We run deposition furnaces whose exhaust carries ammonia, hydrogen chloride and ammonium chloride. The salt settles in the vacuum pumps and ruins them, so we need a water-cooled trap to go before each pump.

1. Quantity: 200 a year.
2. Gas: 2 standard litres a minute at up to 150 °C and about 1 mbar. It should leave below 60 °C, with its solids left in the trap.
3. Connections: KF40 to ISO 2861 (flange 55 mm, recess 41.2 mm), inlet at the side and outlet at the top, axes at 90°.
4. Inside volume: at least 3.5 litres, for about six months between cleanings.
5. Cooling water: 20 °C, 2 l/min, up to 5 bar, on quarter-inch quick couplings that shut when parted. No seal that can be opened may stand between water and vacuum.
6. Vacuum: 1e-6 mbar, leak below 1e-8 mbar·l/s. Baked at 150 °C with the water drained.
7. Cleaning: one person opens it with hand tools and reaches every collecting surface. It must not go back together turned the wrong way. Total mass under 12 kg.
8. Service port: a quarter-inch metal-gasket face seal (9/16-18 male) for nitrogen or a leak detector, with a hand valve that shuts in half a turn or less with under 1 N·m, shows its position, and survives 3 N·m.
9. Space: 260 × 260 mm of floor, 460 mm high, with everything fitted. The floor is uneven, so it needs at least 10 mm of levelling.
10. Seals renewed at cleaning must be catalogue sizes.
11. Cost: a premium product. A leak costs us more than the trap does, but we won't pay for show.

The maker should be a normal vacuum-equipment firm: machining, sheet metal, tube work, clean welding and leak testing in house, with outside suppliers for castings, forgings, mouldings, plating, grinding, springs and standard fittings.

**Design reasoning**

## What the numbers ask for

The gas itself brings little heat: 2 standard l/min is 1.5 mmol/s, × 30 J/mol·K × 130 K ≈ 6 W. The difficulty is getting 6 W out of thin plates at 1 mbar, where gas carries heat poorly. The salt adds 176 kJ/mol as it forms, up to 130 W if all the gas reacts; the buyer must say how much does.

The load cases are 1 bar outside the housing, 5 bar in the water tube, 3 N·m on the valve knob, and the closing screws, which turn out to load the flanges hardest.

## Which seal size sets the body

Catalogue seals come in steps, and the step fixes the diameter.

- ISO100 leaves a bore of about 102 mm. Then 3.5 litres needs 3.5e6 / 8170 = 428 mm of body, too tall with a stand and a valve.
- ISO200 has a bolted flange 285 mm across, wider than the floor space.
- ISO160 fits. The shell is 165 × 3 pipe, 186 mm long. With the flange's bore it encloses about 3.95 litres before the insides are fitted.

Vacuum hardly loads this wall (0.1 × 82.5 / 3 = 2.8 MPa; it buckles only at 2.2 × 193000 × (3 / 165)³ ≈ 2.6 MPa outside). Its 3 mm leaves 2 and 1.75 mm where the ends are turned to register in their neighbours.

## Main choices

| Question | Chosen | Rival | Why the rival loses |
|---|---|---|---|
| Cooling | Water loop inside, clamped to each disc | Jacket round the shell | A disc's rim is 372 mm² across a 5.5 mm gap: 0.026 × 372e-6 / 0.0055 = 0.002 W/K, against about 0.04 through two clamps |
| Opening | Housing lifts off; stack and water stay on the base | Lid on a pot | Discs 10 mm apart in a pot 186 mm deep can't be reached from the side |
| Collector | Perforated discs | Stainless wool | It clogs at its inlet face and touches the tube only at points |
| Service valve | Metal diaphragm | Ball valve with plastic seats | The seats creep in the 150 °C bake |

## Spreading the deposit

Gas enters between a solid baffle and the lowest disc, 36 mm apart, where it slows and drops heavy particles. It then climbs through eight discs at 10 mm pitch. Holes shrink from 50 and 28 mm in the lowest disc to 20 mm in the upper six, so the first cold plate doesn't block first. The tightest disc has 13 × 314 = 4080 mm² open, 3.6 times the 38 mm port.

Discs are 148 mm across because they must pass the centring ring's 150 mm bore.

## Getting heat into the water

The loop is 6.35 × 0.9 mm tube with legs 60 mm apart. Each disc drops over it through a 67 × 7 mm slot. At each leg a tapped saddle below and a spring cover above are screwed together through 4 mm holes, which let them close on the tube. The cover's tongue holds the tube in the saddle with an estimated 33 N. I put each leg at 0.02 W/K, so sixteen give 0.3 W/K, and 6 W lifts the discs about 20 K above the water. The contact figure needs a test.

The loop is welded into the base, and the water sockets are welded underneath. No removable seal parts water from vacuum.

Parted couplings lock the loop full of water, and gas at 150 °C can then heat it until the tube or a coupling bursts. No trap may be released until a relief valve, set above the 5 bar supply, joins the loop between the couplings.

## Closing without bending the rim

Twelve M6 screws rise through the base into the body flange. They pull both flanges onto the centring ring's 3.9 mm web, which stops the 5.3 mm cord at (5.3 − 3.9) / 5.3 = 26% squeeze.

The base rim is only 4 mm thick, to save weight. At 5 N·m a dry screw pulls 5 / (0.2 × 0.006) = 4.2 kN. Bending about the rim's root, 10 mm away, that is 4200 × 10 / (45 × 4² / 6) = 350 MPa: it yields. So an outer ring of the web's thickness backs the flanges out to 183 mm. The lever falls to 4.5 mm and the stress to about 150 MPa. That is 304's yield in the bake, so the rim must grow to 5 mm.

Twelve equal screws would allow twelve positions. A pin with a 7.5 mm body fits only a thirteenth hole of 8 mm, not the 7 mm screw holes.

## A valve that shuts in a quarter turn

An M12 × 1.5 spindle moves 0.375 mm in a quarter turn and presses a crowned button on a domed diaphragm. With friction of 0.15 at thread and pivot, 0.6 N·m gives 0.6 / (0.00024 + 0.15 × 0.008) ≈ 417 N. The window in the knob points down when open, sideways when shut. Both ends are standard face seals, so a bought valve could replace this one; make or buy is not costed.

The purge tube takes the knob's torque in bending. At 6.35 × 1.65 mm, 3 N·m gives 3000 × 3.175 / 76 = 125 MPa, against about 170 MPa yield.

## Pieces, materials and processes

At 200 a year, cutting and folding beat press tools. The diaphragm's small die is the exception.

| Pieces | Material | Process and what it asks |
|---|---|---|
| Shell | 304 pipe | Sawn, ends turned, inlet milled |
| Base, body flange, top plate | 304 plate | Turned and drilled; blind holes keep a floor |
| KF40 stubs | 304 | Turned; the inlet's foot milled to the shell |
| Loop | 316L tube | Two bends of 25 mm radius |
| Discs | 304, 0.8 mm | Turret punched, tabs joggled |
| Baffle halves | 304, 0.8 mm | Laser cut, one half formed |
| Slot covers | Hard 301 strip | Laser cut, wide bend radius |
| Diaphragm | Hard 301 strip, 0.15 mm | Laser cut, domed |
| Saddles | 304 | Laser-cut blank, milled, tapped |
| Outer ring | 304 | Laser cut, ground to the web's thickness, never under |
| Rods, spacers, sockets, feet, pin | 304 | Turned or threaded |
| Brackets | 304, 2.5 mm | Laser cut, folded |
| Purge tube, gland, face-seal nuts, plug, valve body | 316L | Turned; valve seat lapped |
| Bonnet, its nut, button | 304 | Turned |
| Spindle | Bronze CuAl10 | Turned; won't gall in the bonnet |
| Knob | Aluminium 6061-T6 | Milled, anodised |

Bought: centring ring, FKM O-ring, nickel gaskets, elbows, water couplings, retaining ring, screws, nuts and washers.

## Order of assembly

1. Weld loop and sockets to the base, then fit elbows, couplings, brackets and feet.
2. Screw in the four rods, lock them and drop on the first spacers. Close the baffle round the loop's straight legs just above the rods and lower it.
3. Stack spacers and discs, clamping each disc to the loop; lock the top nuts.
4. Weld the housing, leak-test it, then cut the flange's seal face and press in the pin.
5. Lay the seal and outer ring, lower the housing and tighten crosswise.
6. Fit the valve and plug on new gaskets.

## Check against the brief

| Need | Verdict |
|---|---|
| Gas out below 60 °C | To be tested; about 40 °C estimated, without the salt's heat |
| Solids kept, six months | To be tested; salt rate to be asked |
| KF40, side and top, 90° | Met: flange 55 mm, recess 41.2 mm |
| 3.5 litres | Met: about 3.95 empty, 3.8 with the stack |
| Water, 2 l/min, 5 bar, no openable seal to vacuum | Seal and tube met, 0.5 × 4.55 / 1.8 = 1.3 MPa of 170; relief valve missing; pressure loss to be worked out |
| 1e-6 mbar, leak rate, bake | To be tested with helium, before and after baking |
| Opened with hand tools, every surface reached, one way round | Met by undoing the stack, 8 nuts and 32 screws; rinsing the middles of the discs instead is to be tested |
| 12 kg | Met: 10.5 kg estimated |
| Service port: 9/16-18 face seal; valve in half a turn, position shown, 1 N·m, 3 N·m | Port, turn and position met; torques and tightness to be tested |
| 260 × 260 × 460 mm | Met: 221 × 228 mm, 415 mm high with feet fully out |
| 10 mm levelling | Met: 18 mm |
| Catalogue seals | Met: O-ring 158 × 5.3, quarter-inch gaskets |
| Cost | Not costed; due before release |

## Weak spots still open

- The 5.5 mm gap round the discs is 2650 mm² of bypass. If trials show salt passing, the shell needs inner rings.
- Greased closure screws pull harder, 5 / (0.15 × 0.006) = 5.6 kN, and bring the base rim to about 195 MPa, past yield in the bake; 5 mm brings it to 125 MPa. They need a torque wrench.
- FKM dislikes hot, dense ammonia. Here it meets thin gas on a cooled base and is renewed at each cleaning; six months need a soak test, or FFKM.
- The shut diaphragm works at an estimated 1030 MPa, above hard 301's yield of about 965. It needs thinner leaves and a fatigue sum, for the plug can't stop air through a crack. The metal seat may leak slightly; there the plug is the final seal.
- The valve is no handle: 45 N sideways, 70 mm above the purge tube's weld, bends that tube at about 130 MPa. It needs a bracket to the top plate.
- Salt left wet after rinsing pits stainless, so the parts must be dried at once; the life of the loop's 0.9 mm wall must be tested.
- The discs are lapped halves like the baffle, though one-piece discs would also pass over the loop.

design.py (build123d, millimetres) builds the pieces and their assembly, and ends with product, the parts list, where each made piece names the folder of its shop programs. Its other words: bodies: what moves as one, the first standing still; joins: how the copies of a body hold; joints: a tree, each at 0 in the pose drawn; after: joints that move first; holds_by: the pair that keeps a setting, or hand, or load; stops: copies that meet at the end of a range; followers: pushed along until they touch; springs: their two ends; order: each copy with the way it comes from, and how far; show: about six seconds of the product at work; comes_out: pulls right out; yearly: how many are made in a year; spec: the ratings, loads, sizes and flows of such a product. Part 1 of 2:

FILE: design.py
"""Water-cooled vacuum exhaust trap: 4 litres, two KF40 ports, a baffle stack and a purge valve."""
from math import cos, radians, sin, sqrt, tan

from build123d import *


# Main seal: an ISO160 centring ring, and an outer ring that backs the flanges near the screws
SEAT_D, SEAT_DEPTH, GROOVE_BORE = 153, 4.5, 143
RING_BORE, RING_LIP_D, RING_LIP, RING_WEB = 150, 152.7, 2, 3.9
ORING_BORE, ORING_CORD = 158, 5.3
OUTER_RING_D, OUTER_RING_BORE, LUGS, LUG_D, LUG_TIPS = 183, 172, 6, 6, 169.5

# Base and body flange
FLANGE_D, FLANGE_T, HUB_D, COLLAR_H, EDGE = 216, 9, 172, 5, 0.5
BASE_T, RIM_T = 12, 4
ROD_TAPPING, LEG_TAPPING = (7.5, 9), (8, 9.3)  # depths of thread and drill
BOLT_CIRCLE, BOLTS, BOLT_START, BOLT_D, BOLT_L, BOLT_HOLE = 192, 12, 15, 6, 20, 7  # tightened crosswise to 5 N m
PIN_ANGLE, PIN_D, PIN_SEAT, PIN_HOLE, PIN_SUNK, PIN_PROUD = -60, 6, 5.98, 8, 1, 10
KEY_D, KEY_TIP_D, KEY_NOSE = 7.5, 4.5, 2.5  # the pin's body enters no screw hole
RING_SEAT = 3  # above it the flange's bore opens in a cone to the shell's, and slides past the discs

# Housing
SHELL_D, SHELL_WALL, SHELL_H, SHELL_SEAT, WELD_PLAY = 165, 3, 186, 12, 0.3
SHELL_BORE = SHELL_D - 2 * SHELL_WALL
SHELL_FOOT_D, SHELL_MOUTH_D, SHELL_REGISTER = 163, 161.5, 2.5  # they clean up on pipe of ISO 1127 D3, T3
TOP_T, TOP_SPIGOT, SEAM_W, SEAM_PROUD, WELD_BEAD = 5, 2, 4, 0.5, 1.5
WELD_SEAT, WELD_LIP, BELL_MOUTH = 1, 2, 4  # shallow seats and lips that a weld fuses right through
INLET_H = 42

# KF40 flange, ISO 2861
KF_D, KF_RIM, KF_BACK, KF_RECESS_D, KF_RECESS = 55, 3, 15, 41.2, 2.5
STUB_D, STUB_BORE, STUB_L = 42.7, 38, 37.5
STUB_HOLE = STUB_D + WELD_PLAY
KF_ROOT = KF_RIM + (KF_D - STUB_D) / 2 * tan(radians(KF_BACK))
INLET_REACH, INLET_L, INLET_FOOT_D, INLET_FOOT = 120, 42, 47.5, 7

# Water circuit: 1/4 inch tube, R1/4 threads sealed with PTFE tape in Rp1/4 sockets, ISO 7; the taper is not drawn
TUBE_D, TUBE_WALL, TUBE_HOLE = 6.35, 0.9, 6.5
LOOP_X, LOOP_H, LOOP_R = 30, 194, 25
PIPE_D, PIPE_PITCH, PIPE_CORE, PIPE_THREAD_L, WATER_BORE = 13.16, 1.337, 11.5, 12, 7  # bores
SOCKET_D, SOCKET_L = 22, 25
SOCKET_FOOT_D = SOCKET_D + 2 * WELD_BEAD
ELBOW_ARM, ELBOW_BODY, PIPE_ENGAGED = 28, 14, 8
COUPLER_L, NIPPLE_L = 54, 35

# Stack: coarse holes below, fine ones above, staggered from disc to disc
SHEET_T, DISC_D, DISC_PITCH, STACK = 0.8, 148, 10, "DCBABABA"
PORT_D, PORT_CIRCLE, PORTS = 20, 120, 10
LAP, BAFFLE_LAP, TUBE_SLOT = 4, 8, 7
TAB_Y, TAB_END, TAB_RELIEF, JOGGLE_ANGLE, JOGGLE = 68.5, 9.5, 2.5, 45, 1.7
LIP_H = 4.5
COVER_IN, COVER_OUT, COVER_W, COVER_SCREW_Y, COVER_HOLE = 10.5, 33.5, 20, 7, 3.1
TONGUE_W, TONGUE_ROOT, TONGUE_R, TONGUE_LEAN, TAIL_W, TAIL_END = 4.5, 9, 4 * SHEET_T, 3, 11, 12
SADDLE_H, SADDLE_BACK, SADDLE_CHEEK, FLOAT_HOLE = 5, 6.5, 4, 4
PAN_D, PAN_L, PAN_HOLE, LAP_COLLAR = 3, 5, 3.4, 1  # the lap screws run in tapped collars
ROD_X, ROD_Y, ROD_D, ROD_HOLE = 30, 36, 4, 4.5
ROD_L, ROD_SUNK, ROD_THREADS, ROD_SLOT, ROD_SLOT_DEPTH = 173, 6, (12, 25), 1, 1.5
ROD_VENT, ROD_VENT_L = 0.6, 11
SPACER_D, SPACER_BORE, SPACER_VENT, LONG_SPACER, SHORT_SPACER = 8, 4.4, 1.5, 36, DISC_PITCH - SHEET_T

# Stand
LEG_T, LEG_H, LEG_L, LEG_X = 2.5, 44.5, 190, 75
LEG_TOP_W, LEG_TOP_L, LEG_TAB_W, LEG_TAB_L = 23.5, 80, 29.5, 40
LEG_NOTCH, LEG_CORNER, TAB_CORNER = 10.5, 10, 5
LEG_SCREW_X, LEG_SCREW_Y, LEG_SCREW_D, LEG_SCREW_L, LEG_HOLE = 59, 30, 5, 10, 5.5
FOOT_X, FOOT_Y, FOOT_HOLE = 91, 75, 11
PAD_D, PAD_H, PAD_R, FOOT_AF, FOOT_H, STUD_D, STUD_L = 22, 9, 2, 24, 19, 10, 46
STUD_RELIEF_D, STUD_RELIEF, CENTRE_D = 8, 2.5, 2.5

# 1/4 inch face seal, 9/16-18; lengths count from the tip of the bead
FS_THREAD, FS_PITCH, FS_BORE, FS_NOSE_D, FS_NOSE, FS_MALE, FS_RELIEF = 14.29, 1.411, 4.6, 12.2, 4.8, 15.7, 3
BEAD_D, BEAD_H, BEAD_W = 7.85, 0.4, 2
FS_HEAD_D, FS_HEAD, FS_COLLAR_D, FS_COLLAR, FS_NECK_D, FS_NECK = 11.4, 3, 12.65, 4.8, 8.9, 8.5
FS_NUT_AF, FS_NUT_L, FS_NUT_BORE, FS_NUT_ROUND, FS_MOUTH, FS_NUT_THREAD = 19.05, 20.6, 9.1, 3, 12.7, 10
FS_NUT_CORE, FS_NUT_ROUND_D, SNIFF_D, SNIFF_AT = 12.9, 18, 2, 12.5
GASKET_D, GASKET_BORE, GASKET_T = 11.9, 5.6, 0.7  # drawn finger-tight; an eighth of a turn more sinks the beads 25% into it
GLAND_L, PLUG_L, PLUG_NECK_D, PLUG_HOLLOW = 16, 11.5, 7, 3
CLIP_GROOVE_D, CLIP_GROOVE_W, CLIP_T, CLIP_D, CLIP_MOUTH = 5, 0.75, 0.7, 11, 4.1
PURGE_X, PURGE_L = 60, 27
PURGE_WALL, GLAND_BORE = 1.65, 3  # heavy walls, which carry the hand's torque on the knob

# All-metal diaphragm valve; heights count along the spindle from the axis of the ports
BLOCK_W, BLOCK_H, PLAY = 26, 22, 0.1
VALVE_TIP = BLOCK_W / 2 + FS_MALE
BOSS_D, BOSS_PITCH, BOSS_TOP, BOSS_RELIEF_D, BOSS_RELIEF = 22, 1, 19, 20.6, 2
POCKET_D, SEAT_Z, CAVITY_D, CAVITY, RISER_D, RISER_X, LAND_D, LAND_BORE = 18, 15, 16, 1.5, 3, 5.9, 5.8, 4
DIAPHRAGM_D, DIAPHRAGM_T, DOME, LIFT = 17.7, 0.15, 0.45, 0.35
GUIDE_D, BUTTON_H, CROWN_R, NOSE_EDGE = 14, 4, 100, 0.3
LEAD_D, LEAD_PITCH, LEAD_TOP, LEAD_RELIEF_D, LEAD_RELIEF = 12, 1.5, 33.5, 9.8, 3
SPINDLE_D, PIVOT_D, PIVOT_H, STOP_D, STOP_H, TANG, SPINDLE_TIP_D = 10, 5, 0.5, 13.5, 2, 6, 4
BONNET_FLANGE_D, BONNET_FLANGE, BONNET_NECK_D, BONNET_TOP = 20.6, (20.5, 22.5), 18, 32
UNION_AF, UNION_ROUND_D, UNION_Z, UNION_HEX, UNION_THREAD_TOP = 27, 26, (11.5, 24.5), (15, 23.5), 20.5
UNION_SNIFF_D, UNION_SNIFF_AT = 1.5, 21.3
KNOB_D, KNOB_H, KNOB_Z, FLUTES, FLUTE_R, FLUTE_DEPTH = 39, 16.5, 27.5, 12, 5, 1.3
KNOB_HOLLOW_D, KNOB_HOLLOW, KNOB_SLOT_L, KNOB_WEB, KNOB_HOLE = 33, 10.5, 15, 2, 4.2
WINDOW_R, WINDOW_W, WINDOW_ARC = 13, 5, 60

# By thread size: pitch; across flats or outside, (bore,) height of bought nuts and washers; head and key of cap screws
COARSE = {3: 0.5, 4: 0.7, 5: 0.8, 6: 1, 10: 1.5}
NUTS = {4: (7, 3.2), 10: (16, 8.4)}
WASHERS = {4: (9, 4.3, 0.8), 6: (12, 6.4, 1.6)}
SPRING_WASHERS = {5: (9.2, 5.1, 1.2), 6: (11.8, 6.1, 1.6)}
TOOTHED_WASHER = (8, 4.3, 0.5)
CAP_HEADS = {5: (8.5, 4), 6: (10, 5)}
KNURLS, KNURL = 24, 0.3

# Levels over the floor
FACE_Z = 87
UNDER_Z = FACE_Z - BASE_T
TAB_Z = UNDER_Z - LEG_H
WATER_Z = UNDER_Z - SOCKET_L + PIPE_ENGAGED - ELBOW_ARM
BOLT_Z = FACE_Z - RIM_T - WASHERS[BOLT_D][2] - SPRING_WASHERS[BOLT_D][2]
BAFFLE_Z = FACE_Z + NUTS[ROD_D][1] + LONG_SPACER
DISC_Z = [BAFFLE_Z + 2 * SHEET_T + LONG_SPACER + k * DISC_PITCH for k in range(len(STACK))]
FLANGE_Z = FACE_Z + RING_WEB
SHELL_Z = FLANGE_Z + SHELL_SEAT
TOP_Z = SHELL_Z + SHELL_H
OUTLET_Z = TOP_Z + TOP_T - WELD_SEAT + STUB_L
GLAND_Z = TOP_Z - TOP_SPIGOT + PURGE_L + GLAND_L
VALVE_Z = GLAND_Z + GASKET_T + VALVE_TIP
PLUG_Z = VALVE_Z + VALVE_TIP + GASKET_T

# Patterns and places worked out from the sizes
UP, DOWN = (Align.CENTER, Align.CENTER, Align.MIN), (Align.CENTER, Align.CENTER, Align.MAX)
RIGHT, LEFT = (Align.MIN, Align.CENTER), (Align.MAX, Align.CENTER)
OVER = Rot(X=180)
CORNERS = [(-1, -1), (1, -1), (-1, 1), (1, 1)]
RODS = [(i * ROD_X, j * ROD_Y) for i, j in CORNERS]
FEET = [(i * FOOT_X, j * FOOT_Y) for i, j in CORNERS]
LEG_SCREWS = [(i * LEG_SCREW_X, j * LEG_SCREW_Y) for i, j in CORNERS]
COVER_SCREWS = [(i * LOOP_X, j * COVER_SCREW_Y) for i, j in CORNERS]
LOOP_LEGS = [(-LOOP_X, 0), (LOOP_X, 0)]
PASSAGES = {1: VALVE_TIP + 1, -1: VALVE_TIP - RISER_X + 1}  # depths from each port
BONNET_Z = SEAT_Z + DIAPHRAGM_T
BUTTON_Z = BONNET_Z + LIFT
SPINDLE_Z = BUTTON_Z + BUTTON_H
STOP_Z = SPINDLE_Z + PIVOT_H + STOP_H
TANG_Z = (KNOB_Z + KNOB_HOLLOW - EDGE, KNOB_Z + KNOB_H - KNOB_WEB)
CAP_NUT_Z = KNOB_Z + KNOB_H + TOOTHED_WASHER[2]
SPINDLE_TOP = CAP_NUT_Z + SPINDLE_TIP_D


def polar(diameter, angle):
    return diameter / 2 * cos(radians(angle)), diameter / 2 * sin(radians(angle))


BOLT_PLACES = [polar(BOLT_CIRCLE, BOLT_START + k * 360 / BOLTS) for k in range(BOLTS)]
PIN_PLACE = polar(BOLT_CIRCLE, PIN_ANGLE)


def port_ring(start):
    return [(PORT_D, polar(PORT_CIRCLE, start + k * 360 / PORTS)) for k in range(PORTS)]


def mirrored(diameter, x, y):
    return sorted({(diameter, (i * x, j * y)) for i, j in CORNERS})


DISC_PORTS = {"A": port_ring(0) + mirrored(PORT_D, 0, 30) + mirrored(PORT_D, 0, 0),
              "B": port_ring(180 / PORTS) + mirrored(PORT_D, 14, 19),
              "C": mirrored(30, 18, 51) + mirrored(30, 55, 0) + mirrored(PORT_D, 0, 0),
              "D": mirrored(50, 0, 39) + mirrored(28, 52, 18)}
LAP_SCREWS = {disc: [(0, -y), (0, y)] for disc, y in {"A": 55, "B": 44, "C": 30, "D": 9}.items()}
BLIND = "BD"  # a long cover shuts the middle of these discs


def rims(builder, diameter):
    """The circular edges of one diameter, lowest first."""
    return builder.edges().filter_by(GeomType.CIRCLE).filter_by(lambda e: abs(2 * e.radius - diameter) < 0.01).sort_by(Axis.Z)


def hexagon(across, height):
    """A hexagon with its corners chamfered at 30 degrees."""
    corner = across / sqrt(3)
    drop = (corner - across / 2 + 0.2) * tan(radians(30))
    with BuildPart() as bar:
        with BuildSketch():
            RegularPolygon(corner, 6)
        extrude(amount=height)
        with BuildSketch(Plane.XZ):
            Polygon((0, 0), (across / 2 - 0.1, 0), (corner + 0.1, drop), (corner + 0.1, height - drop), (across / 2 - 0.1, height), (0, height), align=None)
        revolve(axis=Axis.Z, mode=Mode.INTERSECT)
    return bar.part


def beaded_nose(diameter, length):
    """The end of a face seal, the tip of its bead at z = 0."""
    with BuildPart() as nose:
        with Locations((0, 0, -BEAD_H)):
            Cylinder(diameter / 2, length - BEAD_H, align=DOWN)
        with BuildSketch(Plane.XZ):
            with BuildLine():
                arc = ThreePointArc(((BEAD_D - BEAD_W) / 2, -BEAD_H), (BEAD_D / 2, 0), ((BEAD_D + BEAD_W) / 2, -BEAD_H))
                Line(arc @ 1, arc @ 0)
            make_face()
        revolve(axis=Axis.Z)
    return nose.part


def drilling(diameter, depth, point=140):
    """What a drill takes, down from z = 0."""
    with BuildPart() as hole:
        with BuildSketch(Plane.XZ):
            Polygon((0, 0), (0, -depth - diameter / 2 / tan(radians(point / 2))), (diameter / 2, -depth), (diameter / 2, 0), align=None)
        revolve(axis=Axis.Z)
    return hole.part


def folded(middle, thickness, radius=None):
    """The section of a sheet bent along a middle line; the inside radius is one thickness unless given."""
    with BuildSketch() as section:
        with BuildLine():
            FilletPolyline(*middle, radius=(radius or thickness) + thickness / 2)
        trace(line_width=thickness)
    return section.sketch


def make_ring(outside, bore, height):
    """Spacers, washers, gaskets and lengths of tube."""
    with BuildPart() as ring:
        Cylinder(outside / 2, height, align=UP)
        Hole(bore / 2)
    return ring.part


# ---- Housing
def make_shell():
    with BuildPart() as shell:
        add(make_ring(SHELL_D, SHELL_BORE, SHELL_H))
        add(make_ring(HUB_D, SHELL_FOOT_D, SHELL_REGISTER), mode=Mode.SUBTRACT)
        with Locations((0, 0, SHELL_H)):
            Hole(SHELL_MOUTH_D / 2, SHELL_REGISTER)
        with BuildSketch(Plane.XZ), Locations((0, INLET_H)):
            Circle(STUB_BORE / 2)
        extrude(amount=SHELL_D, mode=Mode.SUBTRACT)
    return shell.part


def make_top_plate():
    with BuildPart() as plate:
        Cylinder(SHELL_D / 2 + SEAM_PROUD, SEAM_W, align=UP)  # a land that melts into the bead round the shell
        chamfer(rims(plate, SHELL_D + 2 * SEAM_PROUD), SEAM_PROUD)
        Cylinder(SHELL_D / 2, TOP_T, align=UP)
        chamfer(rims(plate, SHELL_D)[-1], EDGE)
        Cylinder((SHELL_MOUTH_D - WELD_PLAY) / 2, TOP_SPIGOT, align=DOWN)  # spigot
        with Locations((0, 0, TOP_T + WELD_BEAD)):
            Cone(STUB_HOLE / 2 + EDGE + WELD_BEAD, STUB_HOLE / 2 + EDGE, WELD_BEAD, align=DOWN)  # a collar that melts into the outlet's bead
            CounterBoreHole(STUB_BORE / 2, STUB_HOLE / 2, WELD_BEAD + WELD_SEAT)
        chamfer(rims(plate, STUB_BORE)[0], BELL_MOUTH)  # opens the way round the loop's crown
        with Locations((PURGE_X, 0, TOP_T)):
            Hole(TUBE_HOLE / 2)
    return plate.part


def make_body_flange():
    with BuildPart() as flange:
        Cylinder(FLANGE_D / 2, FLANGE_T, align=UP)
        Cylinder(HUB_D / 2, FLANGE_T + COLLAR_H, align=UP)
        with Locations((0, 0, FLANGE_T + COLLAR_H)):
            CounterBoreHole(SEAT_D / 2, (SHELL_FOOT_D + WELD_PLAY) / 2, FLANGE_T + COLLAR_H - SHELL_SEAT)
        with Locations((0, 0, RING_SEAT)):
            Cone(SEAT_D / 2, SHELL_BORE / 2, SHELL_SEAT - RING_SEAT, align=UP, mode=Mode.SUBTRACT)
        chamfer([*rims(flange, FLANGE_D), rims(flange, HUB_D)[-1], rims(flange, SEAT_D)[0]], EDGE)
        with Locations(BOLT_PLACES):
            Hole(BOLT_D / 2)
        with Locations(PIN_PLACE):
            Hole(PIN_SEAT / 2)
    return flange.part


def make_locating_pin():
    """Its shoulder, at z = 0, is pressed home against the flange."""
    with BuildPart() as pin:
        Cylinder(PIN_D / 2, FLANGE_T - PIN_SUNK, align=UP)
        chamfer(rims(pin, PIN_D)[-1], EDGE)
        Cylinder(KEY_D / 2, PIN_PROUD - KEY_NOSE, align=DOWN)
        with Locations((0, 0, -PIN_PROUD)):
            Cone(KEY_TIP_D / 2, KEY_D / 2, KEY_NOSE, align=UP)
    return pin.part


def make_outer_ring():
    """Its lugs centre it on the O-ring, which spreads between them"""
    with BuildPart() as ring:
        add(make_ring(OUTER_RING_D, OUTER_RING_BORE, RING_WEB))
        with PolarLocations((LUG_TIPS + LUG_D) / 2, LUGS):
            Cylinder(LUG_D / 2, RING_WEB, align=UP)
    return ring.part


def make_kf_stub(length=STUB_L):
    with BuildPart() as stub:
        with BuildSketch(Plane.XZ):
            Polygon((0, 0), (0, -length), (STUB_D / 2, -length), (STUB_D / 2, -KF_ROOT), (KF_D / 2, -KF_RIM), (KF_D / 2, 0), align=None)
        revolve(axis=Axis.Z)
        CounterBoreHole(STUB_BORE / 2, KF_RECESS_D / 2, KF_RECESS)
    return stub.part


def make_inlet_stub():
    """Its foot is saddled to the outside of the shell and melts into the bead; nothing stands into the bore."""
    with BuildPart() as stub:
        with Locations((0, 0, -INLET_L)):
            Cone(INLET_FOOT_D / 2, STUB_D / 2, INLET_FOOT, align=UP)
            Hole(STUB_BORE / 2)
        add(make_kf_stub(INLET_L - INLET_FOOT))
        with BuildSketch(Plane.XZ), Locations((0, -INLET_REACH)):
            Circle(SHELL_D / 2)
        extrude(amount=KF_D, both=True, mode=Mode.SUBTRACT)
    return stub.part


# ---- Base, cooling and stand
def make_base():
    with BuildPart() as base:
        Cylinder(FLANGE_D / 2, RIM_T, align=DOWN)
        Cylinder(HUB_D / 2, BASE_T, align=DOWN)
        chamfer([*rims(base, FLANGE_D), rims(base, HUB_D)[0]], EDGE)
        with Locations((0, 0, -SEAT_DEPTH)):
            add(make_ring(SEAT_D, GROOVE_BORE, SEAT_DEPTH), mode=Mode.SUBTRACT)
        with Locations(BOLT_PLACES):
            Hole(BOLT_HOLE / 2)
        with Locations(PIN_PLACE):
            Hole(PIN_HOLE / 2)
        with Locations(LOOP_LEGS):
            CounterBoreHole(TUBE_D / 2 - TUBE_WALL, TUBE_HOLE / 2, WELD_SEAT)
        with Locations(Pos(0, 0, -BASE_T) * OVER), Locations(LOOP_LEGS):  # seats for the sockets, and a thin lip for each of the loop's welds
            CounterBoreHole(PIPE_CORE / 2, (SOCKET_FOOT_D + WELD_PLAY) / 2, WELD_SEAT, BASE_T - WELD_LIP)
        with Locations(RODS):
            CounterBoreHole((ROD_D - COARSE[ROD_D]) / 2, ROD_D / 2, *ROD_TAPPING)  # blind
        with Locations(Pos(0, 0, -BASE_T) * OVER), Locations(LEG_SCREWS):
            CounterBoreHole((LEG_SCREW_D - COARSE[LEG_SCREW_D]) / 2, LEG_SCREW_D / 2, *LEG_TAPPING)  # blind
    return base.part


def make_cooling_loop():
    with BuildPart() as loop:
        with BuildLine(Plane.XZ):
            FilletPolyline((-LOOP_X, -WELD_SEAT), (-LOOP_X, LOOP_H), (LOOP_X, LOOP_H), (LOOP_X, -WELD_SEAT), radius=LOOP_R)
        with BuildSketch(Plane.XY.offset(-WELD_SEAT)), Locations(LOOP_LEGS[0]):
            Circle(TUBE_D / 2)
            Circle(TUBE_D / 2 - TUBE_WALL, mode=Mode.SUBTRACT)
        sweep()
    return loop.part


def make_water_socket():
    with BuildPart() as socket:
        Cylinder(SOCKET_D / 2, SOCKET_L, align=DOWN)
        with Locations((0, 0, -SOCKET_L)):  # the foot sits in the base and melts into the bead
            Cone(SOCKET_FOOT_D / 2, SOCKET_D / 2, WELD_BEAD, align=UP)
            Cylinder(SOCKET_FOOT_D / 2, WELD_SEAT, align=DOWN)
        CounterBoreHole(PIPE_CORE / 2, PIPE_D / 2, PIPE_THREAD_L)
        chamfer(rims(socket, SOCKET_D)[-1], EDGE)
    return socket.part


def make_leg_bracket():
    half = LEG_T / 2
    with BuildPart() as leg:
        with BuildSketch(Plane.XZ):
            add(folded([(-LEG_TOP_W, -half), (half, -half), (half, half - LEG_H), (LEG_TAB_W, half - LEG_H)], LEG_T))
        extrude(amount=LEG_L / 2, both=True)
        with BuildSketch(Plane.YZ):
            Polygon((0, 0), (0, LEG_NOTCH - LEG_H), (LEG_L / 2 - LEG_TAB_L, LEG_NOTCH - LEG_H), (LEG_L / 2 - LEG_TAB_L, -LEG_H), (LEG_L / 2, -LEG_H),
                    (LEG_L / 2, -LEG_NOTCH - LEG_CORNER), (LEG_L / 2 - LEG_CORNER, -LEG_NOTCH), (LEG_TOP_L / 2, -LEG_NOTCH), (LEG_TOP_L / 2, 0), align=None)
            mirror(about=Plane.YZ)
        extrude(amount=LEG_TAB_W, both=True, mode=Mode.INTERSECT)
        corners = leg.edges().filter_by(Axis.Z).group_by(Axis.X)
        chamfer(corners[0] + corners[-1], TAB_CORNER)
        with Locations((LEG_SCREW_X - LEG_X, 0)), GridLocations(0, 2 * LEG_SCREW_Y, 1, 2):
            Hole(LEG_HOLE / 2)
        with Locations((FOOT_X - LEG_X, 0)), GridLocations(0, 2 * FOOT_Y, 1, 2):
            Hole(FOOT_HOLE / 2)
    return leg.part


def make_foot():
    with BuildPart() as foot:
        Cylinder(PAD_D / 2, PAD_H, align=UP)
        fillet(rims(foot, PAD_D)[0], PAD_R)
        with BuildSketch(Plane.XY.offset(PAD_H)):
            RegularPolygon(FOOT_AF / 2, 6, major_radius=False)
        extrude(amount=FOOT_H - PAD_H)
        Cylinder(STUD_RELIEF_D / 2, FOOT_H + STUD_RELIEF, align=UP)
        with Locations((0, 0, FOOT_H + STUD_L)):
            Cylinder(STUD_D / 2, STUD_L - STUD_RELIEF, align=DOWN)
            Cone(0, CENTRE_D / 2, CENTRE_D / 2 / tan(radians(30)), align=DOWN, mode=Mode.SUBTRACT)
        chamfer(rims(foot, STUD_D)[-1], 2 * EDGE)
    return foot.part


def make_tie_rod():
    with BuildPart() as rod:
        Cylinder(ROD_D / 2, ROD_L, align=UP)
        chamfer(rims(rod, ROD_D), EDGE)
        with Locations((0, 0, ROD_L)):
            Box(ROD_SLOT, ROD_D, ROD_SLOT_DEPTH, align=DOWN, mode=Mode.SUBTRACT)
        with Locations((ROD_D / 2, 0)):
            Box(2 * ROD_VENT, ROD_D, ROD_VENT_L, align=UP, mode=Mode.SUBTRACT)  # a flat vents the blind hole
    return rod.part


def make_long_spacer():
    with BuildPart() as spacer:
        add(make_ring(SPACER_D, SPACER_BORE, LONG_SPACER))
        with BuildSketch(Plane.XZ), Locations((0, LONG_SPACER / 2)):
            Circle(SPACER_VENT / 2)  # vents the column
        extrude(amount=-SPACER_D, mode=Mode.SUBTRACT)
    return spacer.part


def upper_half(lap):
    """A half plate on -x, one thickness up. Its two rim tabs are joggled to pass under the other half."""
    start = 1.5 * SHEET_T * tan(radians(JOGGLE_ANGLE / 2))
    end, level = start + JOGGLE / tan(radians(JOGGLE_ANGLE)), 1.5 * SHEET_T
    with BuildPart() as half:
        with BuildSketch(Plane.XY.offset(SHEET_T)):
            Rectangle(DISC_D, DISC_D + 2, align=LEFT)
            Rectangle(lap, 2 * (TAB_Y - TAB_RELIEF), align=RIGHT)
            with GridLocations(0, 2 * TAB_Y - TAB_RELIEF, 1, 2):
                Rectangle(SHEET_T, TAB_RELIEF, align=LEFT, mode=Mode.SUBTRACT)
        extrude(amount=SHEET_T)
        with BuildSketch(Plane.XZ.offset(TAB_Y), Plane.XZ.offset(-TAB_Y - TAB_END)):
            add(folded([(-SHEET_T, level), (start, level), (end, level - JOGGLE), (TAB_END, level - JOGGLE)], SHEET_T))
        extrude(amount=TAB_END, dir=(0, -1, 0))
        Cylinder(DISC_D / 2, DISC_PITCH, mode=Mode.INTERSECT)
    return half.part


def lower_half(lap):
    """A flat half plate on +x, cut back at the rim for the joggles."""
    with BuildPart() as half:
        with BuildSketch():
            with Locations((LAP, 0)):
                Rectangle(DISC_D, DISC_D + 2, align=RIGHT)
                Rectangle(LAP + lap, 2 * (TAB_Y - TAB_RELIEF), align=LEFT)
            Circle(DISC_D / 2, mode=Mode.INTERSECT)
        extrude(amount=SHEET_T)
    return half.part


def make_disc_half(disc, side):
    """side -1: the left half, which lies on top; +1: the right half."""
    with BuildPart() as half:
        add(lower_half(LAP) if side > 0 else upper_half(LAP))
        with BuildSketch():
            SlotCenterToCenter(2 * LOOP_X, TUBE_SLOT)
            for diameter, place in DISC_PORTS[disc]:
                with Locations(place):
                    Circle(diameter / 2)
            with Locations(RODS):
                Circle(ROD_HOLE / 2)
            with Locations(COVER_SCREWS):
                Circle(FLOAT_HOLE / 2)
        extrude(amount=DISC_PITCH, both=True, mode=Mode.SUBTRACT)
        with Locations(LAP_SCREWS[disc]):
            if side > 0:
                Cylinder((PAN_D + SHEET_T) / 2, LAP_COLLAR, align=DOWN)
            Hole((PAN_D if side > 0 else PAN_HOLE) / 2)
    return half.part


def make_baffle_half(side):
    """side -1: the rear half, on top, with an upturned lip; +1: the front half. Both lie a quarter turn from the discs."""
    with BuildPart() as half:
        add(lower_half(BAFFLE_LAP) if side > 0 else upper_half(LAP))
        if side < 0:
            with BuildSketch(Plane.XZ):
                add(folded([(0, 1.5 * SHEET_T), (BAFFLE_LAP, 1.5 * SHEET_T), (BAFFLE_LAP, SHEET_T + LIP_H)], SHEET_T))
            extrude(amount=TAB_Y - TAB_RELIEF, both=True)
        with BuildSketch():
            with Locations((-side * BAFFLE_LAP, 0)), GridLocations(0, 2 * LOOP_X, 1, 2):
                SlotCenterToCenter(2 * BAFFLE_LAP, TUBE_SLOT)
            with GridLocations(2 * ROD_Y, 2 * ROD_X, 2, 2):
                Circle(ROD_HOLE / 2)
        extrude(amount=DISC_PITCH, mode=Mode.SUBTRACT)
    return half.part


def cover_plan(long):
    """The flat part of a slot cover, about the leg of the loop."""
    with BuildSketch() as plan:
        with Locations((COVER_IN - LOOP_X, 0)):
            Rectangle(COVER_OUT - COVER_IN, COVER_W, align=RIGHT)
            if long:
                Rectangle(COVER_IN + TAIL_END, TAIL_W, align=LEFT)
        Rectangle(2 * TONGUE_ROOT, TUBE_HOLE, mode=Mode.SUBTRACT)
        with GridLocations(0, 2 * COVER_SCREW_Y, 1, 2):
            Circle(COVER_HOLE / 2, mode=Mode.SUBTRACT)
    return plan.sketch


def make_slot_cover(long=False):
    """Shuts a disc's slot. Its tongue, drawn free, springs 0.3 and presses the loop into the saddle"""
    knee, drop = -(TUBE_D + SHEET_T) / 2, 1.5 * SHEET_T + SADDLE_H
    with BuildPart() as cover:
        extrude(cover_plan(long), amount=SHEET_T)
        with BuildSketch(Plane.XZ), Locations((0, SHEET_T / 2)):
            add(folded([(-TONGUE_ROOT, 0), (knee, 0), (knee + drop * tan(radians(TONGUE_LEAN)), -drop)], SHEET_T, TONGUE_R))
        extrude(amount=TONGUE_W / 2, both=True)
    return cover.part


def make_saddle():
    """The nut of a cover's two screws. It wraps half the loop's leg, and takes the heat from the underside of the disc"""
    with BuildPart() as saddle:
        with BuildSketch():
            Polygon((0, 0), (SADDLE_BACK, 0), (SADDLE_BACK, COVER_W / 2), (-SADDLE_CHEEK, COVER_W / 2), (-SADDLE_CHEEK, TUBE_SLOT / 2), (0, TUBE_D / 2), align=None)
            mirror(about=Plane.XZ)
            Circle(TUBE_D / 2, mode=Mode.SUBTRACT)
        extrude(amount=SADDLE_H, dir=(0, 0, -1))
        with GridLocations(0, 2 * COVER_SCREW_Y, 1, 2):
            Hole(PAN_D / 2)
    return saddle.part


# ---- Face seal fittings
def make_purge_tube():
    """It passes through the top plate with its full wall, and is welded flush with the underside, 2 deep"""
    return make_ring(TUBE_D, TUBE_D - 2 * PURGE_WALL, PURGE_L)


def make_gland():
    with BuildPart() as gland:
        add(beaded_nose(FS_HEAD_D, FS_HEAD))
        with Locations((0, 0, -FS_HEAD)):
            Cylinder(FS_COLLAR_D / 2, FS_COLLAR - FS_HEAD, align=DOWN)
            Cylinder(FS_NECK_D / 2, FS_NECK - FS_HEAD, align=DOWN)
            Cylinder(TUBE_D / 2, GLAND_L - FS_HEAD, align=DOWN)
        Hole(GLAND_BORE / 2)
        add(drilling(FS_BORE, FS_COLLAR), mode=Mode.SUBTRACT)
    return gland.part


def make_plug():
    with BuildPart() as plug:
        add(beaded_nose(FS_HEAD_D, FS_HEAD))
        with Locations((0, 0, -FS_HEAD)):
            Cylinder(FS_COLLAR_D / 2, FS_COLLAR - FS_HEAD, align=DOWN)
            Cylinder(PLUG_NECK_D / 2, PLUG_L - FS_HEAD, align=DOWN)
        chamfer(rims(plug, PLUG_NECK_D)[0], EDGE)
        Hole(FS_BORE / 2, PLUG_HOLLOW)
        with Locations((0, 0, -FS_NECK - CLIP_GROOVE_W)):
            add(make_ring(FS_COLLAR_D, CLIP_GROOVE_D, CLIP_GROOVE_W), mode=Mode.SUBTRACT)
    return plug.part


def make_female_nut():
    """Its mouth is at z = 0."""
    with BuildPart() as nut:
        Cylinder(FS_NUT_ROUND_D / 2, FS_NUT_L, align=DOWN)
        chamfer(rims(nut, FS_NUT_ROUND_D)[0], EDGE)
        with Locations((0, 0, FS_NUT_ROUND - FS_NUT_L)):
            add(hexagon(FS_NUT_AF, FS_NUT_L - FS_NUT_ROUND))
        CounterBoreHole(FS_NUT_BORE / 2, FS_NUT_CORE / 2, FS_MOUTH + FS_COLLAR)
        Hole(FS_THREAD / 2, FS_NUT_THREAD)
        with BuildSketch(Plane.XZ), Locations((0, -SNIFF_AT)):
            Circle(SNIFF_D / 2)  # leak test port
        extrude(amount=FS_NUT_AF, mode=Mode.SUBTRACT)
    return nut.part


# ---- Purge valve, drawn open; the trap lies toward +x
def make_valve_body():
    """The lapped seat lies in one plane with the ledge for the diaphragm"""
    with BuildPart() as body:
        Box(BLOCK_W, BLOCK_W, BLOCK_H)
        with Locations(Rot(Y=90), Rot(Y=-90)), Locations((0, 0, VALVE_TIP)):
            add(beaded_nose(FS_NOSE_D, FS_MALE))
            with Locations((0, 0, -FS_NOSE)):
                Cylinder(FS_THREAD / 2, FS_MALE - FS_NOSE - FS_RELIEF, align=DOWN)
        Cylinder(BOSS_RELIEF_D / 2, BOSS_TOP, align=UP)
        with Locations((0, 0, BOSS_TOP)):
            Cylinder(BOSS_D / 2, BOSS_TOP - BLOCK_H / 2 - BOSS_RELIEF, align=DOWN)
            Hole(POCKET_D / 2, BOSS_TOP - SEAT_Z)
            add(drilling(LAND_BORE, BOSS_TOP), mode=Mode.SUBTRACT)
            with Locations((-RISER_X, 0)):
                add(drilling(RISER_D, BOSS_TOP), mode=Mode.SUBTRACT)
        with Locations((0, 0, SEAT_Z - CAVITY)):
            add(make_ring(CAVITY_D, LAND_D, CAVITY), mode=Mode.SUBTRACT)
        chamfer(rims(body, BOSS_D)[-1], EDGE)
        for side, depth in PASSAGES.items():
            with Locations(Rot(Y=90 * side) * Pos(0, 0, VALVE_TIP)):
                add(drilling(FS_BORE, depth), mode=Mode.SUBTRACT)
    return body.part


def make_diaphragm(diameter=DIAPHRAGM_D, dome=DOME):
    """A dome, drawn free, that springs back against vacuum; the button presses it on the seat"""
    span, rim = CAVITY_D / 2, diameter / 2
    with BuildPart() as diaphragm:
        with BuildSketch(Plane.XZ):
            with BuildLine():
                for z in (0, DIAPHRAGM_T):
                    TangentArc((0, z + dome), (span, z), tangent=(1, 0))
                Polyline((span, 0), (rim, 0), (rim, DIAPHRAGM_T), (span, DIAPHRAGM_T))
                Line((0, dome), (0, dome + DIAPHRAGM_T))
            make_face()
        revolve(axis=Axis.Z)
    return diaphragm.part


def make_button():
    """Keeps the turning of the spindle off the diaphragm, which rolls over its crown"""
    with BuildPart() as button:
        with BuildSketch(Plane.XZ):
            Rectangle((GUIDE_D - PLAY) / 2, BUTTON_H, align=Align.MIN)
            with Locations((0, CROWN_R)):
                Circle(CROWN_R, mode=Mode.INTERSECT)
        revolve(axis=Axis.Z)
    return button.part


def make_bonnet():
    """Its nose seals the diaphragm's rim on the body, under 25 N m on the bonnet nut"""
    with BuildPart() as bonnet:
        with Locations((0, 0, BONNET_FLANGE[0])):
            Cylinder(BONNET_NECK_D / 2, BONNET_TOP - BONNET_FLANGE[0], align=UP)
            Cylinder(BONNET_FLANGE_D / 2, BONNET_FLANGE[1] - BONNET_FLANGE[0], align=UP)
            Cylinder((POCKET_D - PLAY) / 2, BONNET_FLANGE[0] - BONNET_Z, align=DOWN)
        with Locations(Pos(0, 0, BONNET_Z) * OVER):
            CounterBoreHole(LEAD_D / 2, GUIDE_D / 2, STOP_Z - BONNET_Z)
        chamfer(rims(bonnet, BONNET_NECK_D)[-1], EDGE)
        chamfer(rims(bonnet, POCKET_D - PLAY)[0], NOSE_EDGE)
        chamfer(rims(bonnet, GUIDE_D)[0], (CAVITY_D - GUIDE_D) / 2)
    return bonnet.part


def make_bonnet_nut():
    with BuildPart() as nut:
        with Locations((0, 0, UNION_Z[0])):
            Cylinder(UNION_ROUND_D / 2, UNION_Z[1] - UNION_Z[0], align=UP)
        chamfer(rims(nut, UNION_ROUND_D)[-1], EDGE)
        with Locations((0, 0, UNION_HEX[0])):
            add(hexagon(UNION_AF, UNION_HEX[1] - UNION_HEX[0]))
        Cylinder(BOSS_D / 2, UNION_THREAD_TOP, align=UP, mode=Mode.SUBTRACT)
        Cylinder((BOSS_D - BOSS_PITCH) / 2, BONNET_FLANGE[1], align=UP, mode=Mode.SUBTRACT)
        Cylinder(BONNET_NECK_D / 2 + PLAY, UNION_Z[1], align=UP, mode=Mode.SUBTRACT)
        with BuildSketch(Plane.XZ), Locations((0, UNION_SNIFF_AT)):
            Circle(UNION_SNIFF_D / 2)  # leak test port
        extrude(amount=UNION_AF, mode=Mode.SUBTRACT)
    return nut.part


def make_spindle():
    """Screws through the bonnet onto the button; its collar is the open stop, and two flats take the knob"""
    with BuildPart() as spindle:
        with Locations((0, 0, STOP_Z)):
            Cylinder(PIVOT_D / 2, STOP_H + PIVOT_H, align=DOWN)
            Cylinder(STOP_D / 2, STOP_H, align=DOWN)
            Cylinder(LEAD_D / 2, LEAD_TOP - STOP_Z, align=UP)
            Cylinder(SPINDLE_D / 2, TANG_Z[1] - STOP_Z, align=UP)
            Cylinder(SPINDLE_TIP_D / 2, SPINDLE_TOP - STOP_Z, align=UP)
            add(make_ring(STOP_D, LEAD_RELIEF_D, LEAD_RELIEF), mode=Mode.SUBTRACT)
        with Locations((0, 0, TANG_Z[0])), GridLocations(TANG - PLAY + SPINDLE_D, 0, 2, 1):
            Box(SPINDLE_D, SPINDLE_D, KNOB_H, align=UP, mode=Mode.SUBTRACT)
        chamfer([rims(spindle, SPINDLE_TIP_D)[-1], rims(spindle, LEAD_D)[-1]], EDGE)
    return spindle.part


def make_knob():
    with BuildPart() as knob:
        with BuildSketch():
            Circle(KNOB_D / 2)
            with PolarLocations(KNOB_D / 2 + FLUTE_R - FLUTE_DEPTH, FLUTES):
                Circle(FLUTE_R, mode=Mode.SUBTRACT)
        extrude(amount=KNOB_H)
        chamfer(knob.edges().group_by(Axis.Z)[-1], EDGE)
        Cylinder(KNOB_HOLLOW_D / 2, KNOB_HOLLOW, align=UP, mode=Mode.SUBTRACT)
        with BuildSketch():
            SlotOverall(KNOB_SLOT_L, TANG, rotation=90)
        extrude(amount=KNOB_H - KNOB_WEB, mode=Mode.SUBTRACT)
        with BuildSketch():
            Circle(KNOB_HOLE / 2)
            with BuildLine(mode=Mode.PRIVATE) as window:
                CenterArc((0, 0), WINDOW_R, -WINDOW_ARC / 2, WINDOW_ARC)
            SlotArc(window.edge(), WINDOW_W)
        extrude(amount=KNOB_H, mode=Mode.SUBTRACT)
    return knob.part


# ---- Bought parts
def make_centring_ring():
    with BuildPart() as ring:
        Cylinder(RING_LIP_D / 2, RING_WEB + 2 * RING_LIP)
        Cylinder(ORING_BORE / 2, RING_WEB)
        Hole(RING_BORE / 2)
    return ring.part


def make_o_ring(bore, cord):
    """Drawn round, into the faces that squeeze it"""
    with BuildPart() as ring:
        Torus((bore + cord) / 2, cord / 2)
    return ring.part


def make_retaining_ring():
    with BuildPart() as ring:
        add(make_ring(CLIP_D, CLIP_GROOVE_D, CLIP_T))
        with BuildSketch():
            Polygon((0, 0), (0, -CLIP_MOUTH / 2), (CLIP_GROOVE_D / 2, -CLIP_MOUTH / 2), (CLIP_D / 2, -CLIP_GROOVE_D / 2), (CLIP_D / 2, 0), align=None)
            mirror(about=Plane.XZ)
        extrude(amount=CLIP_T, mode=Mode.SUBTRACT)
    return ring.part


def make_toothed_washer():
    with BuildPart() as washer:
        add(make_ring(*TOOTHED_WASHER))
        with PolarLocations(TOOTHED_WASHER[0] / 2, 8):
            Box(2, 1.2, 2, mode=Mode.SUBTRACT)
    return washer.part


def make_split_ring(outside, bore, height):
    with BuildPart() as ring:
        add(make_ring(outside, bore, height))
        with Locations((0, outside / 2)):
            Box(1, outside, height, align=UP, mode=Mode.SUBTRACT)
    return ring.part


def make_nut(size):
    with BuildPart() as nut:
        add(hexagon(*NUTS[size]))
        Hole(size / 2)
    return nut.part


def make_cap_nut():
    with BuildPart() as nut:
        Cylinder(3.3, 8, align=UP)
        fillet(rims(nut, 6.6)[-1], 3.2)
        add(hexagon(*NUTS[SPINDLE_TIP_D]))
        Hole(SPINDLE_TIP_D / 2, 4.8)
    return nut.part


def make_cap_screw(size, length):
    head, key = CAP_HEADS[size]
    with BuildPart() as screw:
        Cylinder(head / 2, size, align=UP)
        Cylinder(size / 2, length, align=DOWN)
        chamfer([rims(screw, head)[-1], rims(screw, size)[0]], EDGE)
        with BuildSketch(Plane.XY.offset(size)):
            RegularPolygon(key / 2, 6, major_radius=False)
            with PolarLocations(head / 2, KNURLS):
                Rectangle(KNURL, KNURL, rotation=45)
        extrude(amount=-0.6 * size, mode=Mode.SUBTRACT)
    return screw.part


def make_pan_screw():
    with BuildPart() as screw:
        Cylinder(2.8, 2.4, align=UP)
        fillet(rims(screw, 5.6)[-1], 1.2)
        Cylinder(PAN_D / 2, PAN_L, align=DOWN)
        with BuildSketch(Plane.XY.offset(2.4)):
            Rectangle(3, 0.7)
            Rectangle(0.7, 3)
        extrude(amount=-1.4, mode=Mode.SUBTRACT)
    return screw.part


def make_elbow():
    with BuildPart() as elbow:
        Box(ELBOW_BODY, ELBOW_BODY + 4, ELBOW_BODY + 4)
        fillet(elbow.edges().filter_by(Axis.X), 2)
        with Locations(Rot(), Rot(X=-90)):
            Cylinder(PIPE_D / 2, ELBOW_ARM, align=UP)
        with Locations(Rot(), Rot(X=-90)):
            Cylinder(WATER_BORE / 2, ELBOW_ARM, align=UP, mode=Mode.SUBTRACT)
        Sphere(WATER_BORE / 2 + EDGE, mode=Mode.SUBTRACT)
    return elbow.part


def make_coupling_socket():
    with BuildPart() as socket:
        add(hexagon(19, 14))
        with Locations((0, 0, 14)):
            Cylinder(11, COUPLER_L - 14, align=UP)
        with Locations((0, 0, COUPLER_L)):
            Cylinder(14, 24, align=DOWN)  # sleeve
        chamfer(rims(socket, 28), EDGE)
        with Locations([(0, 0, COUPLER_L - z) for z in (5, 14, 17, 20)]):
            add(make_ring(30, 27, 1.5), mode=Mode.SUBTRACT)
        with Locations((0, 0, COUPLER_L - 2)):
            add(make_ring(24.5, 21, 2), mode=Mode.SUBTRACT)
        with Locations((0, 0, COUPLER_L)):
            CounterBoreHole(WATER_BORE / 2, 8, 22)
        Hole(PIPE_D / 2, PIPE_THREAD_L)
    return socket.part


def make_coupling_plug():
    with BuildPart() as plug:
        add(hexagon(17, 14))
        with BuildSketch(Plane.XZ):
            Polygon((0, 14), (7.9, 14), (7.9, 18), (6.7, 19), (6.7, 21), (7.9, 22), (7.9, 24), (6.7, 26), (6.7, NIPPLE_L - 1), (6.2, NIPPLE_L), (0, NIPPLE_L), align=None)
        revolve(axis=Axis.Z)
        Hole(WATER_BORE / 2)
        Hole(PIPE_D / 2, PIPE_THREAD_L)
        with Locations((0, 0, NIPPLE_L - 15)):
            Box(WATER_BORE + 1, 1, 3)
            Cylinder(1.2, 17, align=UP)  # nose of the shut-off poppet
    return plug.part


LEVELS = list(zip(STACK, DISC_Z))
VALVE = Pos(PURGE_X, 0, VALVE_Z) * Rot(Y=90)


def lapped(x):
    """The left halves of the discs lie one thickness higher; packing washers make up each lap on the rods."""
    return SHEET_T if x < 0 else 0


def on_leg(x, z):
    return Pos(x, 0, z + lapped(x)) * Rot(Z=180 if x < 0 else 0)

if __name__ == "__main__":
    socket, elbow, leg, foot = make_water_socket(), make_elbow(), make_leg_bracket(), make_foot()
    rod, female_nut, pan_screw = make_tie_rod(), make_female_nut(), make_pan_screw()
    cover, long_cover, saddle = make_slot_cover(), make_slot_cover(long=True), make_saddle()
    long_spacer, short_spacer = make_long_spacer(), make_ring(SPACER_D, SPACER_BORE, SHORT_SPACER)
    left, right = ({disc: make_disc_half(disc, side) for disc in DISC_PORTS} for side in (-1, 1))
    bolt, leg_screw = make_cap_screw(BOLT_D, BOLT_L), make_cap_screw(LEG_SCREW_D, LEG_SCREW_L)
    rod_nut, foot_nut = make_nut(ROD_D), make_nut(STUD_D)
    spring_washer = {size: make_split_ring(*SPRING_WASHERS[size]) for size in SPRING_WASHERS}
    washer = {size: make_ring(*WASHERS[size]) for size in WASHERS}
    gasket = make_ring(GASKET_D, GASKET_BORE, GASKET_T)
    assembly = Compound(children=[
        Pos(0, 0, FACE_Z) * make_base(),  # Base-1
        Pos(0, 0, FACE_Z) * make_cooling_loop(),  # Cooling loop-1
        *[Pos(x, y, UNDER_Z - SOCKET_L) * OVER * socket for x, y in LOOP_LEGS],  # Water socket
        *[Pos(x, y, WATER_Z) * elbow for x, y in LOOP_LEGS],  # Elbow
        Pos(-LOOP_X, ELBOW_ARM - PIPE_ENGAGED, WATER_Z) * Rot(X=-90) * make_coupling_plug(),  # Coupling plug-1
        Pos(LOOP_X, ELBOW_ARM - PIPE_ENGAGED, WATER_Z) * Rot(X=-90) * make_coupling_socket(),  # Coupling socket-1
        *[Rot(Z=turn) * Pos(LEG_X, 0, UNDER_Z) * leg for turn in (180, 0)],  # Leg bracket
        *[Pos(x, y, UNDER_Z - LEG_T) * OVER * spring_washer[LEG_SCREW_D] for x, y in LEG_SCREWS],  # Leg washer
        *[Pos(x, y, UNDER_Z - LEG_T - SPRING_WASHERS[LEG_SCREW_D][2]) * OVER * leg_screw for x, y in LEG_SCREWS],  # Leg screw
        *[Pos(x, y, TAB_Z) * OVER * Rot(Z=30) * foot_nut for x, y in FEET],  # Weld nut
        *[Pos(x, y, 0) * foot for x, y in FEET],  # Levelling foot
        *[Pos(x, y, TAB_Z + LEG_T + k * NUTS[STUD_D][1]) * Rot(Z=30) * foot_nut for k in (0, 1) for x, y in FEET],  # Lock nut
        *[Pos(x, y, FACE_Z - ROD_SUNK) * rod for x, y in RODS],  # Tie rod
        *[Pos(x, y, FACE_Z) * rod_nut for x, y in RODS],  # Rod nut
        *[Pos(x, y, DISC_Z[-1] + lapped(x) + SHEET_T + k * NUTS[ROD_D][1]) * rod_nut for k in (0, 1) for x, y in RODS],  # Rod nut
        *[Pos(x, y, z - LONG_SPACER) * long_spacer for z in (BAFFLE_Z, DISC_Z[0]) for x, y in RODS],  # Long spacer
        *[Pos(x, y, BAFFLE_Z + (SHEET_T if y < 0 else 0)) * washer[ROD_D] for x, y in RODS],  # Packing washer
        *[Pos(x, y, DISC_Z[0]) * washer[ROD_D] for x, y in RODS if x < 0],  # Packing washer
        Pos(0, 0, BAFFLE_Z) * Rot(Z=-90) * make_baffle_half(1),  # Baffle front-1
        Pos(0, 0, BAFFLE_Z) * Rot(Z=-90) * make_baffle_half(-1),  # Baffle rear-1
        *[Pos(0, 0, z) * left[disc] for disc, z in LEVELS if disc == "D"],  # Disc D left
        *[Pos(0, 0, z) * right[disc] for disc, z in LEVELS if disc == "D"],  # Disc D right
        *[Pos(0, 0, z) * left[disc] for disc, z in LEVELS if disc == "C"],  # Disc C left
        *[Pos(0, 0, z) * right[disc] for disc, z in LEVELS if disc == "C"],  # Disc C right
        *[Pos(0, 0, z) * left[disc] for disc, z in LEVELS if disc == "B"],  # Disc B left
        *[Pos(0, 0, z) * right[disc] for disc, z in LEVELS if disc == "B"],  # Disc B right
        *[Pos(0, 0, z) * left[disc] for disc, z in LEVELS if disc == "A"],  # Disc A left
        *[Pos(0, 0, z) * right[disc] for disc, z in LEVELS if disc == "A"],  # Disc A right
        *[Pos(x, y, z + lapped(x) + SHEET_T) * short_spacer for z in DISC_Z[:-1] for x, y in RODS],  # Short spacer
        *[on_leg(LOOP_X, z + SHEET_T) * cover for z in DISC_Z],  # Slot cover
        *[on_leg(-LOOP_X, z + SHEET_T) * cover for disc, z in LEVELS if disc not in BLIND],  # Slot cover
        *[on_leg(-LOOP_X, z + SHEET_T) * long_cover for disc, z in LEVELS if disc in BLIND],  # Long slot cover
        *[on_leg(x, z) * saddle for z in DISC_Z for x, y in LOOP_LEGS],  # Saddle
        *[Pos(x, y, z + lapped(x) + 2 * SHEET_T) * pan_screw for disc, z in LEVELS for x, y in COVER_SCREWS + LAP_SCREWS[disc]],  # Disc screw
        Pos(0, 0, FACE_Z + RING_WEB / 2) * make_centring_ring(),  # Centring ring-1
        Pos(0, 0, FACE_Z + RING_WEB / 2) * make_o_ring(ORING_BORE, ORING_CORD),  # O-ring-1
        Pos(0, 0, FACE_Z) * make_outer_ring(),  # Outer ring-1
        Pos(0, 0, FLANGE_Z) * make_body_flange(),  # Body flange-1
        Pos(*PIN_PLACE, FLANGE_Z) * make_locating_pin(),  # Locating pin-1
        Pos(0, 0, SHELL_Z) * make_shell(),  # Shell-1
        Pos(0, 0, TOP_Z) * make_top_plate(),  # Top plate-1
        Pos(0, -INLET_REACH, SHELL_Z + INLET_H) * Rot(X=90) * make_inlet_stub(),  # KF40 inlet stub-1
        Pos(0, 0, OUTLET_Z) * make_kf_stub(),  # KF40 stub-1
        *[Pos(x, y, FACE_Z - RIM_T) * OVER * washer[BOLT_D] for x, y in BOLT_PLACES],  # Closure washer
        *[Pos(x, y, BOLT_Z) * spring_washer[BOLT_D] for x, y in BOLT_PLACES],  # Spring washer
        *[Pos(x, y, BOLT_Z) * OVER * bolt for x, y in BOLT_PLACES],  # Closure screw
        Pos(PURGE_X, 0, TOP_Z - TOP_SPIGOT) * make_purge_tube(),  # Purge tube-1
        Pos(PURGE_X, 0, GLAND_Z) * make_gland(),  # Gland-1
        Pos(PURGE_X, 0, GLAND_Z + FS_MOUTH) * Rot(Z=30) * female_nut,  # Female nut-1
        Pos(PURGE_X, 0, PLUG_Z - FS_MOUTH) * Rot(Z=30) * Rot(Y=180) * female_nut,  # Female nut-2
        *[Pos(PURGE_X, 0, z) * gasket for z in (GLAND_Z, PLUG_Z - GASKET_T)],  # Gasket
        Pos(PURGE_X, 0, PLUG_Z) * OVER * make_plug(),  # Port plug-1
        Pos(PURGE_X, 0, PLUG_Z + FS_NECK) * make_retaining_ring(),  # Retaining ring-1
        VALVE * make_valve_body(),  # Valve body-1
        VALVE * Pos(0, 0, SEAT_Z) * make_diaphragm(),  # Diaphragm-1
        VALVE * Pos(0, 0, BUTTON_Z) * make_button(),  # Backing button-1
        VALVE * make_bonnet(),  # Bonnet-1
        VALVE * Rot(Z=60) * make_bonnet_nut(),  # Bonnet nut-1
        VALVE * make_spindle(),  # Spindle-1
        VALVE * Pos(0, 0, KNOB_Z) * make_knob(),  # Knob-1
        VALVE * Pos(0, 0, KNOB_Z + KNOB_H) * make_toothed_washer(),  # Knob washer-1
        VALVE * Pos(0, 0, CAP_NUT_Z) * make_cap_nut(),  # Cap nut-1
    ])


def copies(name, count, after=0):
    return [f"{name}-{after + k + 1}" for k in range(count)]


def made(name, material="stainless steel 304", finish="stainless steel", **more):
    return {name: {"folder": name.lower().replace(" ", "_"), "material": material, "finish": finish, **more}}


def bought(name, what, material="stainless steel 304", finish="stainless steel", **more):
    return {name: {"bought": what, "material": material, "finish": finish, **more}}


def thread(male, d, pitch, start, end):
    return {"male": male, "d": d, "pitch": pitch, "from": start, "to": end}


def along_z(male, d, pitch, start, end):
    return thread(male, d, pitch, [0, 0, start], [0, 0, end])


def on_spindle(height):
    return [PURGE_X + height, 0, VALVE_Z]


def put(names, way, travel):
    return {"put": names if isinstance(names, list) else [names], "from": way, "travel": travel}


ABOVE, BELOW, PLUS_X, MINUS_X, FRONT, BEHIND = [0, 0, 1], [0, 0, -1], [1, 0, 0], [-1, 0, 0], [0, -1, 0], [0, 1, 0]


def disc_steps(k):
    """One disc is joined on the bench and lowered over the loop, which passes through its slot; then a saddle and a cover are screwed together round each leg."""
    left, right = (f"Disc {STACK[k]} {side}-{STACK[:k + 1].count(STACK[k])}" for side in ("left", "right"))
    left_cover = f"Long slot cover-{k // 2 + 1}" if STACK[k] in BLIND else f"Slot cover-{len(STACK) + k // 2 + 1}"
    return [{"group": f"disc {k}", "steps": [{"put": [left]}, put(right, PLUS_X, 30), put(copies("Disc screw", 2, 6 * k + 4), ABOVE, 10)]},
            *([put(copies("Short spacer", 4, 4 * k - 4), ABOVE, ROD_L)] if k else []), put(f"@disc {k}", ABOVE, LOOP_H),
            {"put": [f"Slot cover-{k + 1}"], "path": [[-10, 0, 0], [0, 0, 12], [0, -90, 0]]},
            {"put": [left_cover], "path": [[10, 0, 0], [0, 0, 12], [0, -90, 0]]},
            put(f"Saddle-{2 * k + 1}", MINUS_X, 60), put(f"Saddle-{2 * k + 2}", PLUS_X, 60), put(copies("Disc screw", 4, 6 * k), ABOVE, 10)]


PIPE_FEMALE = [along_z(False, PIPE_D, PIPE_PITCH, 0, PIPE_THREAD_L)]
VALVE_SHUT, STROKE = -90, LEAD_PITCH / 4
SCREWS_OUT = {f"screw {k + 1}": -360 * BOLT_L / COARSE[BOLT_D] for k in range(BOLTS)}
HOUSING_OFF, FOOT_TURNS = LOOP_H + 36, 10
FOOT_HOME = round(360 * (TAB_Z - NUTS[STUD_D][1] - FOOT_H) / COARSE[STUD_D])
LOCK_OFF = round(360 * (FOOT_H + STUD_L - TAB_Z - LEG_T + 0.1) / COARSE[STUD_D])
PLUG_OFF = round(360 * FS_MOUTH / FS_PITCH)
BRIGHT, PURE, SPRING = "polished stainless steel", "stainless steel 316L", "stainless spring steel 301"
VACUUM_WALL = ["Shell-1", "Top plate-1", "Body flange-1", "Base-1", "KF40 inlet stub-1", "KF40 stub-1", "Cooling loop-1", "Centring ring-1", "O-ring-1",
               "Purge tube-1", "Gland-1", *copies("Gasket", 2), "Valve body-1", "Diaphragm-1", "Port plug-1"]
PLATES = ["Baffle front-1", "Baffle rear-1", *[half for disc in DISC_PORTS for side in ("left", "right") for half in copies(f"Disc {disc} {side}", STACK.count(disc))]]

product = {
    "name": "Water-cooled vacuum exhaust trap, KF40, 4 litres",
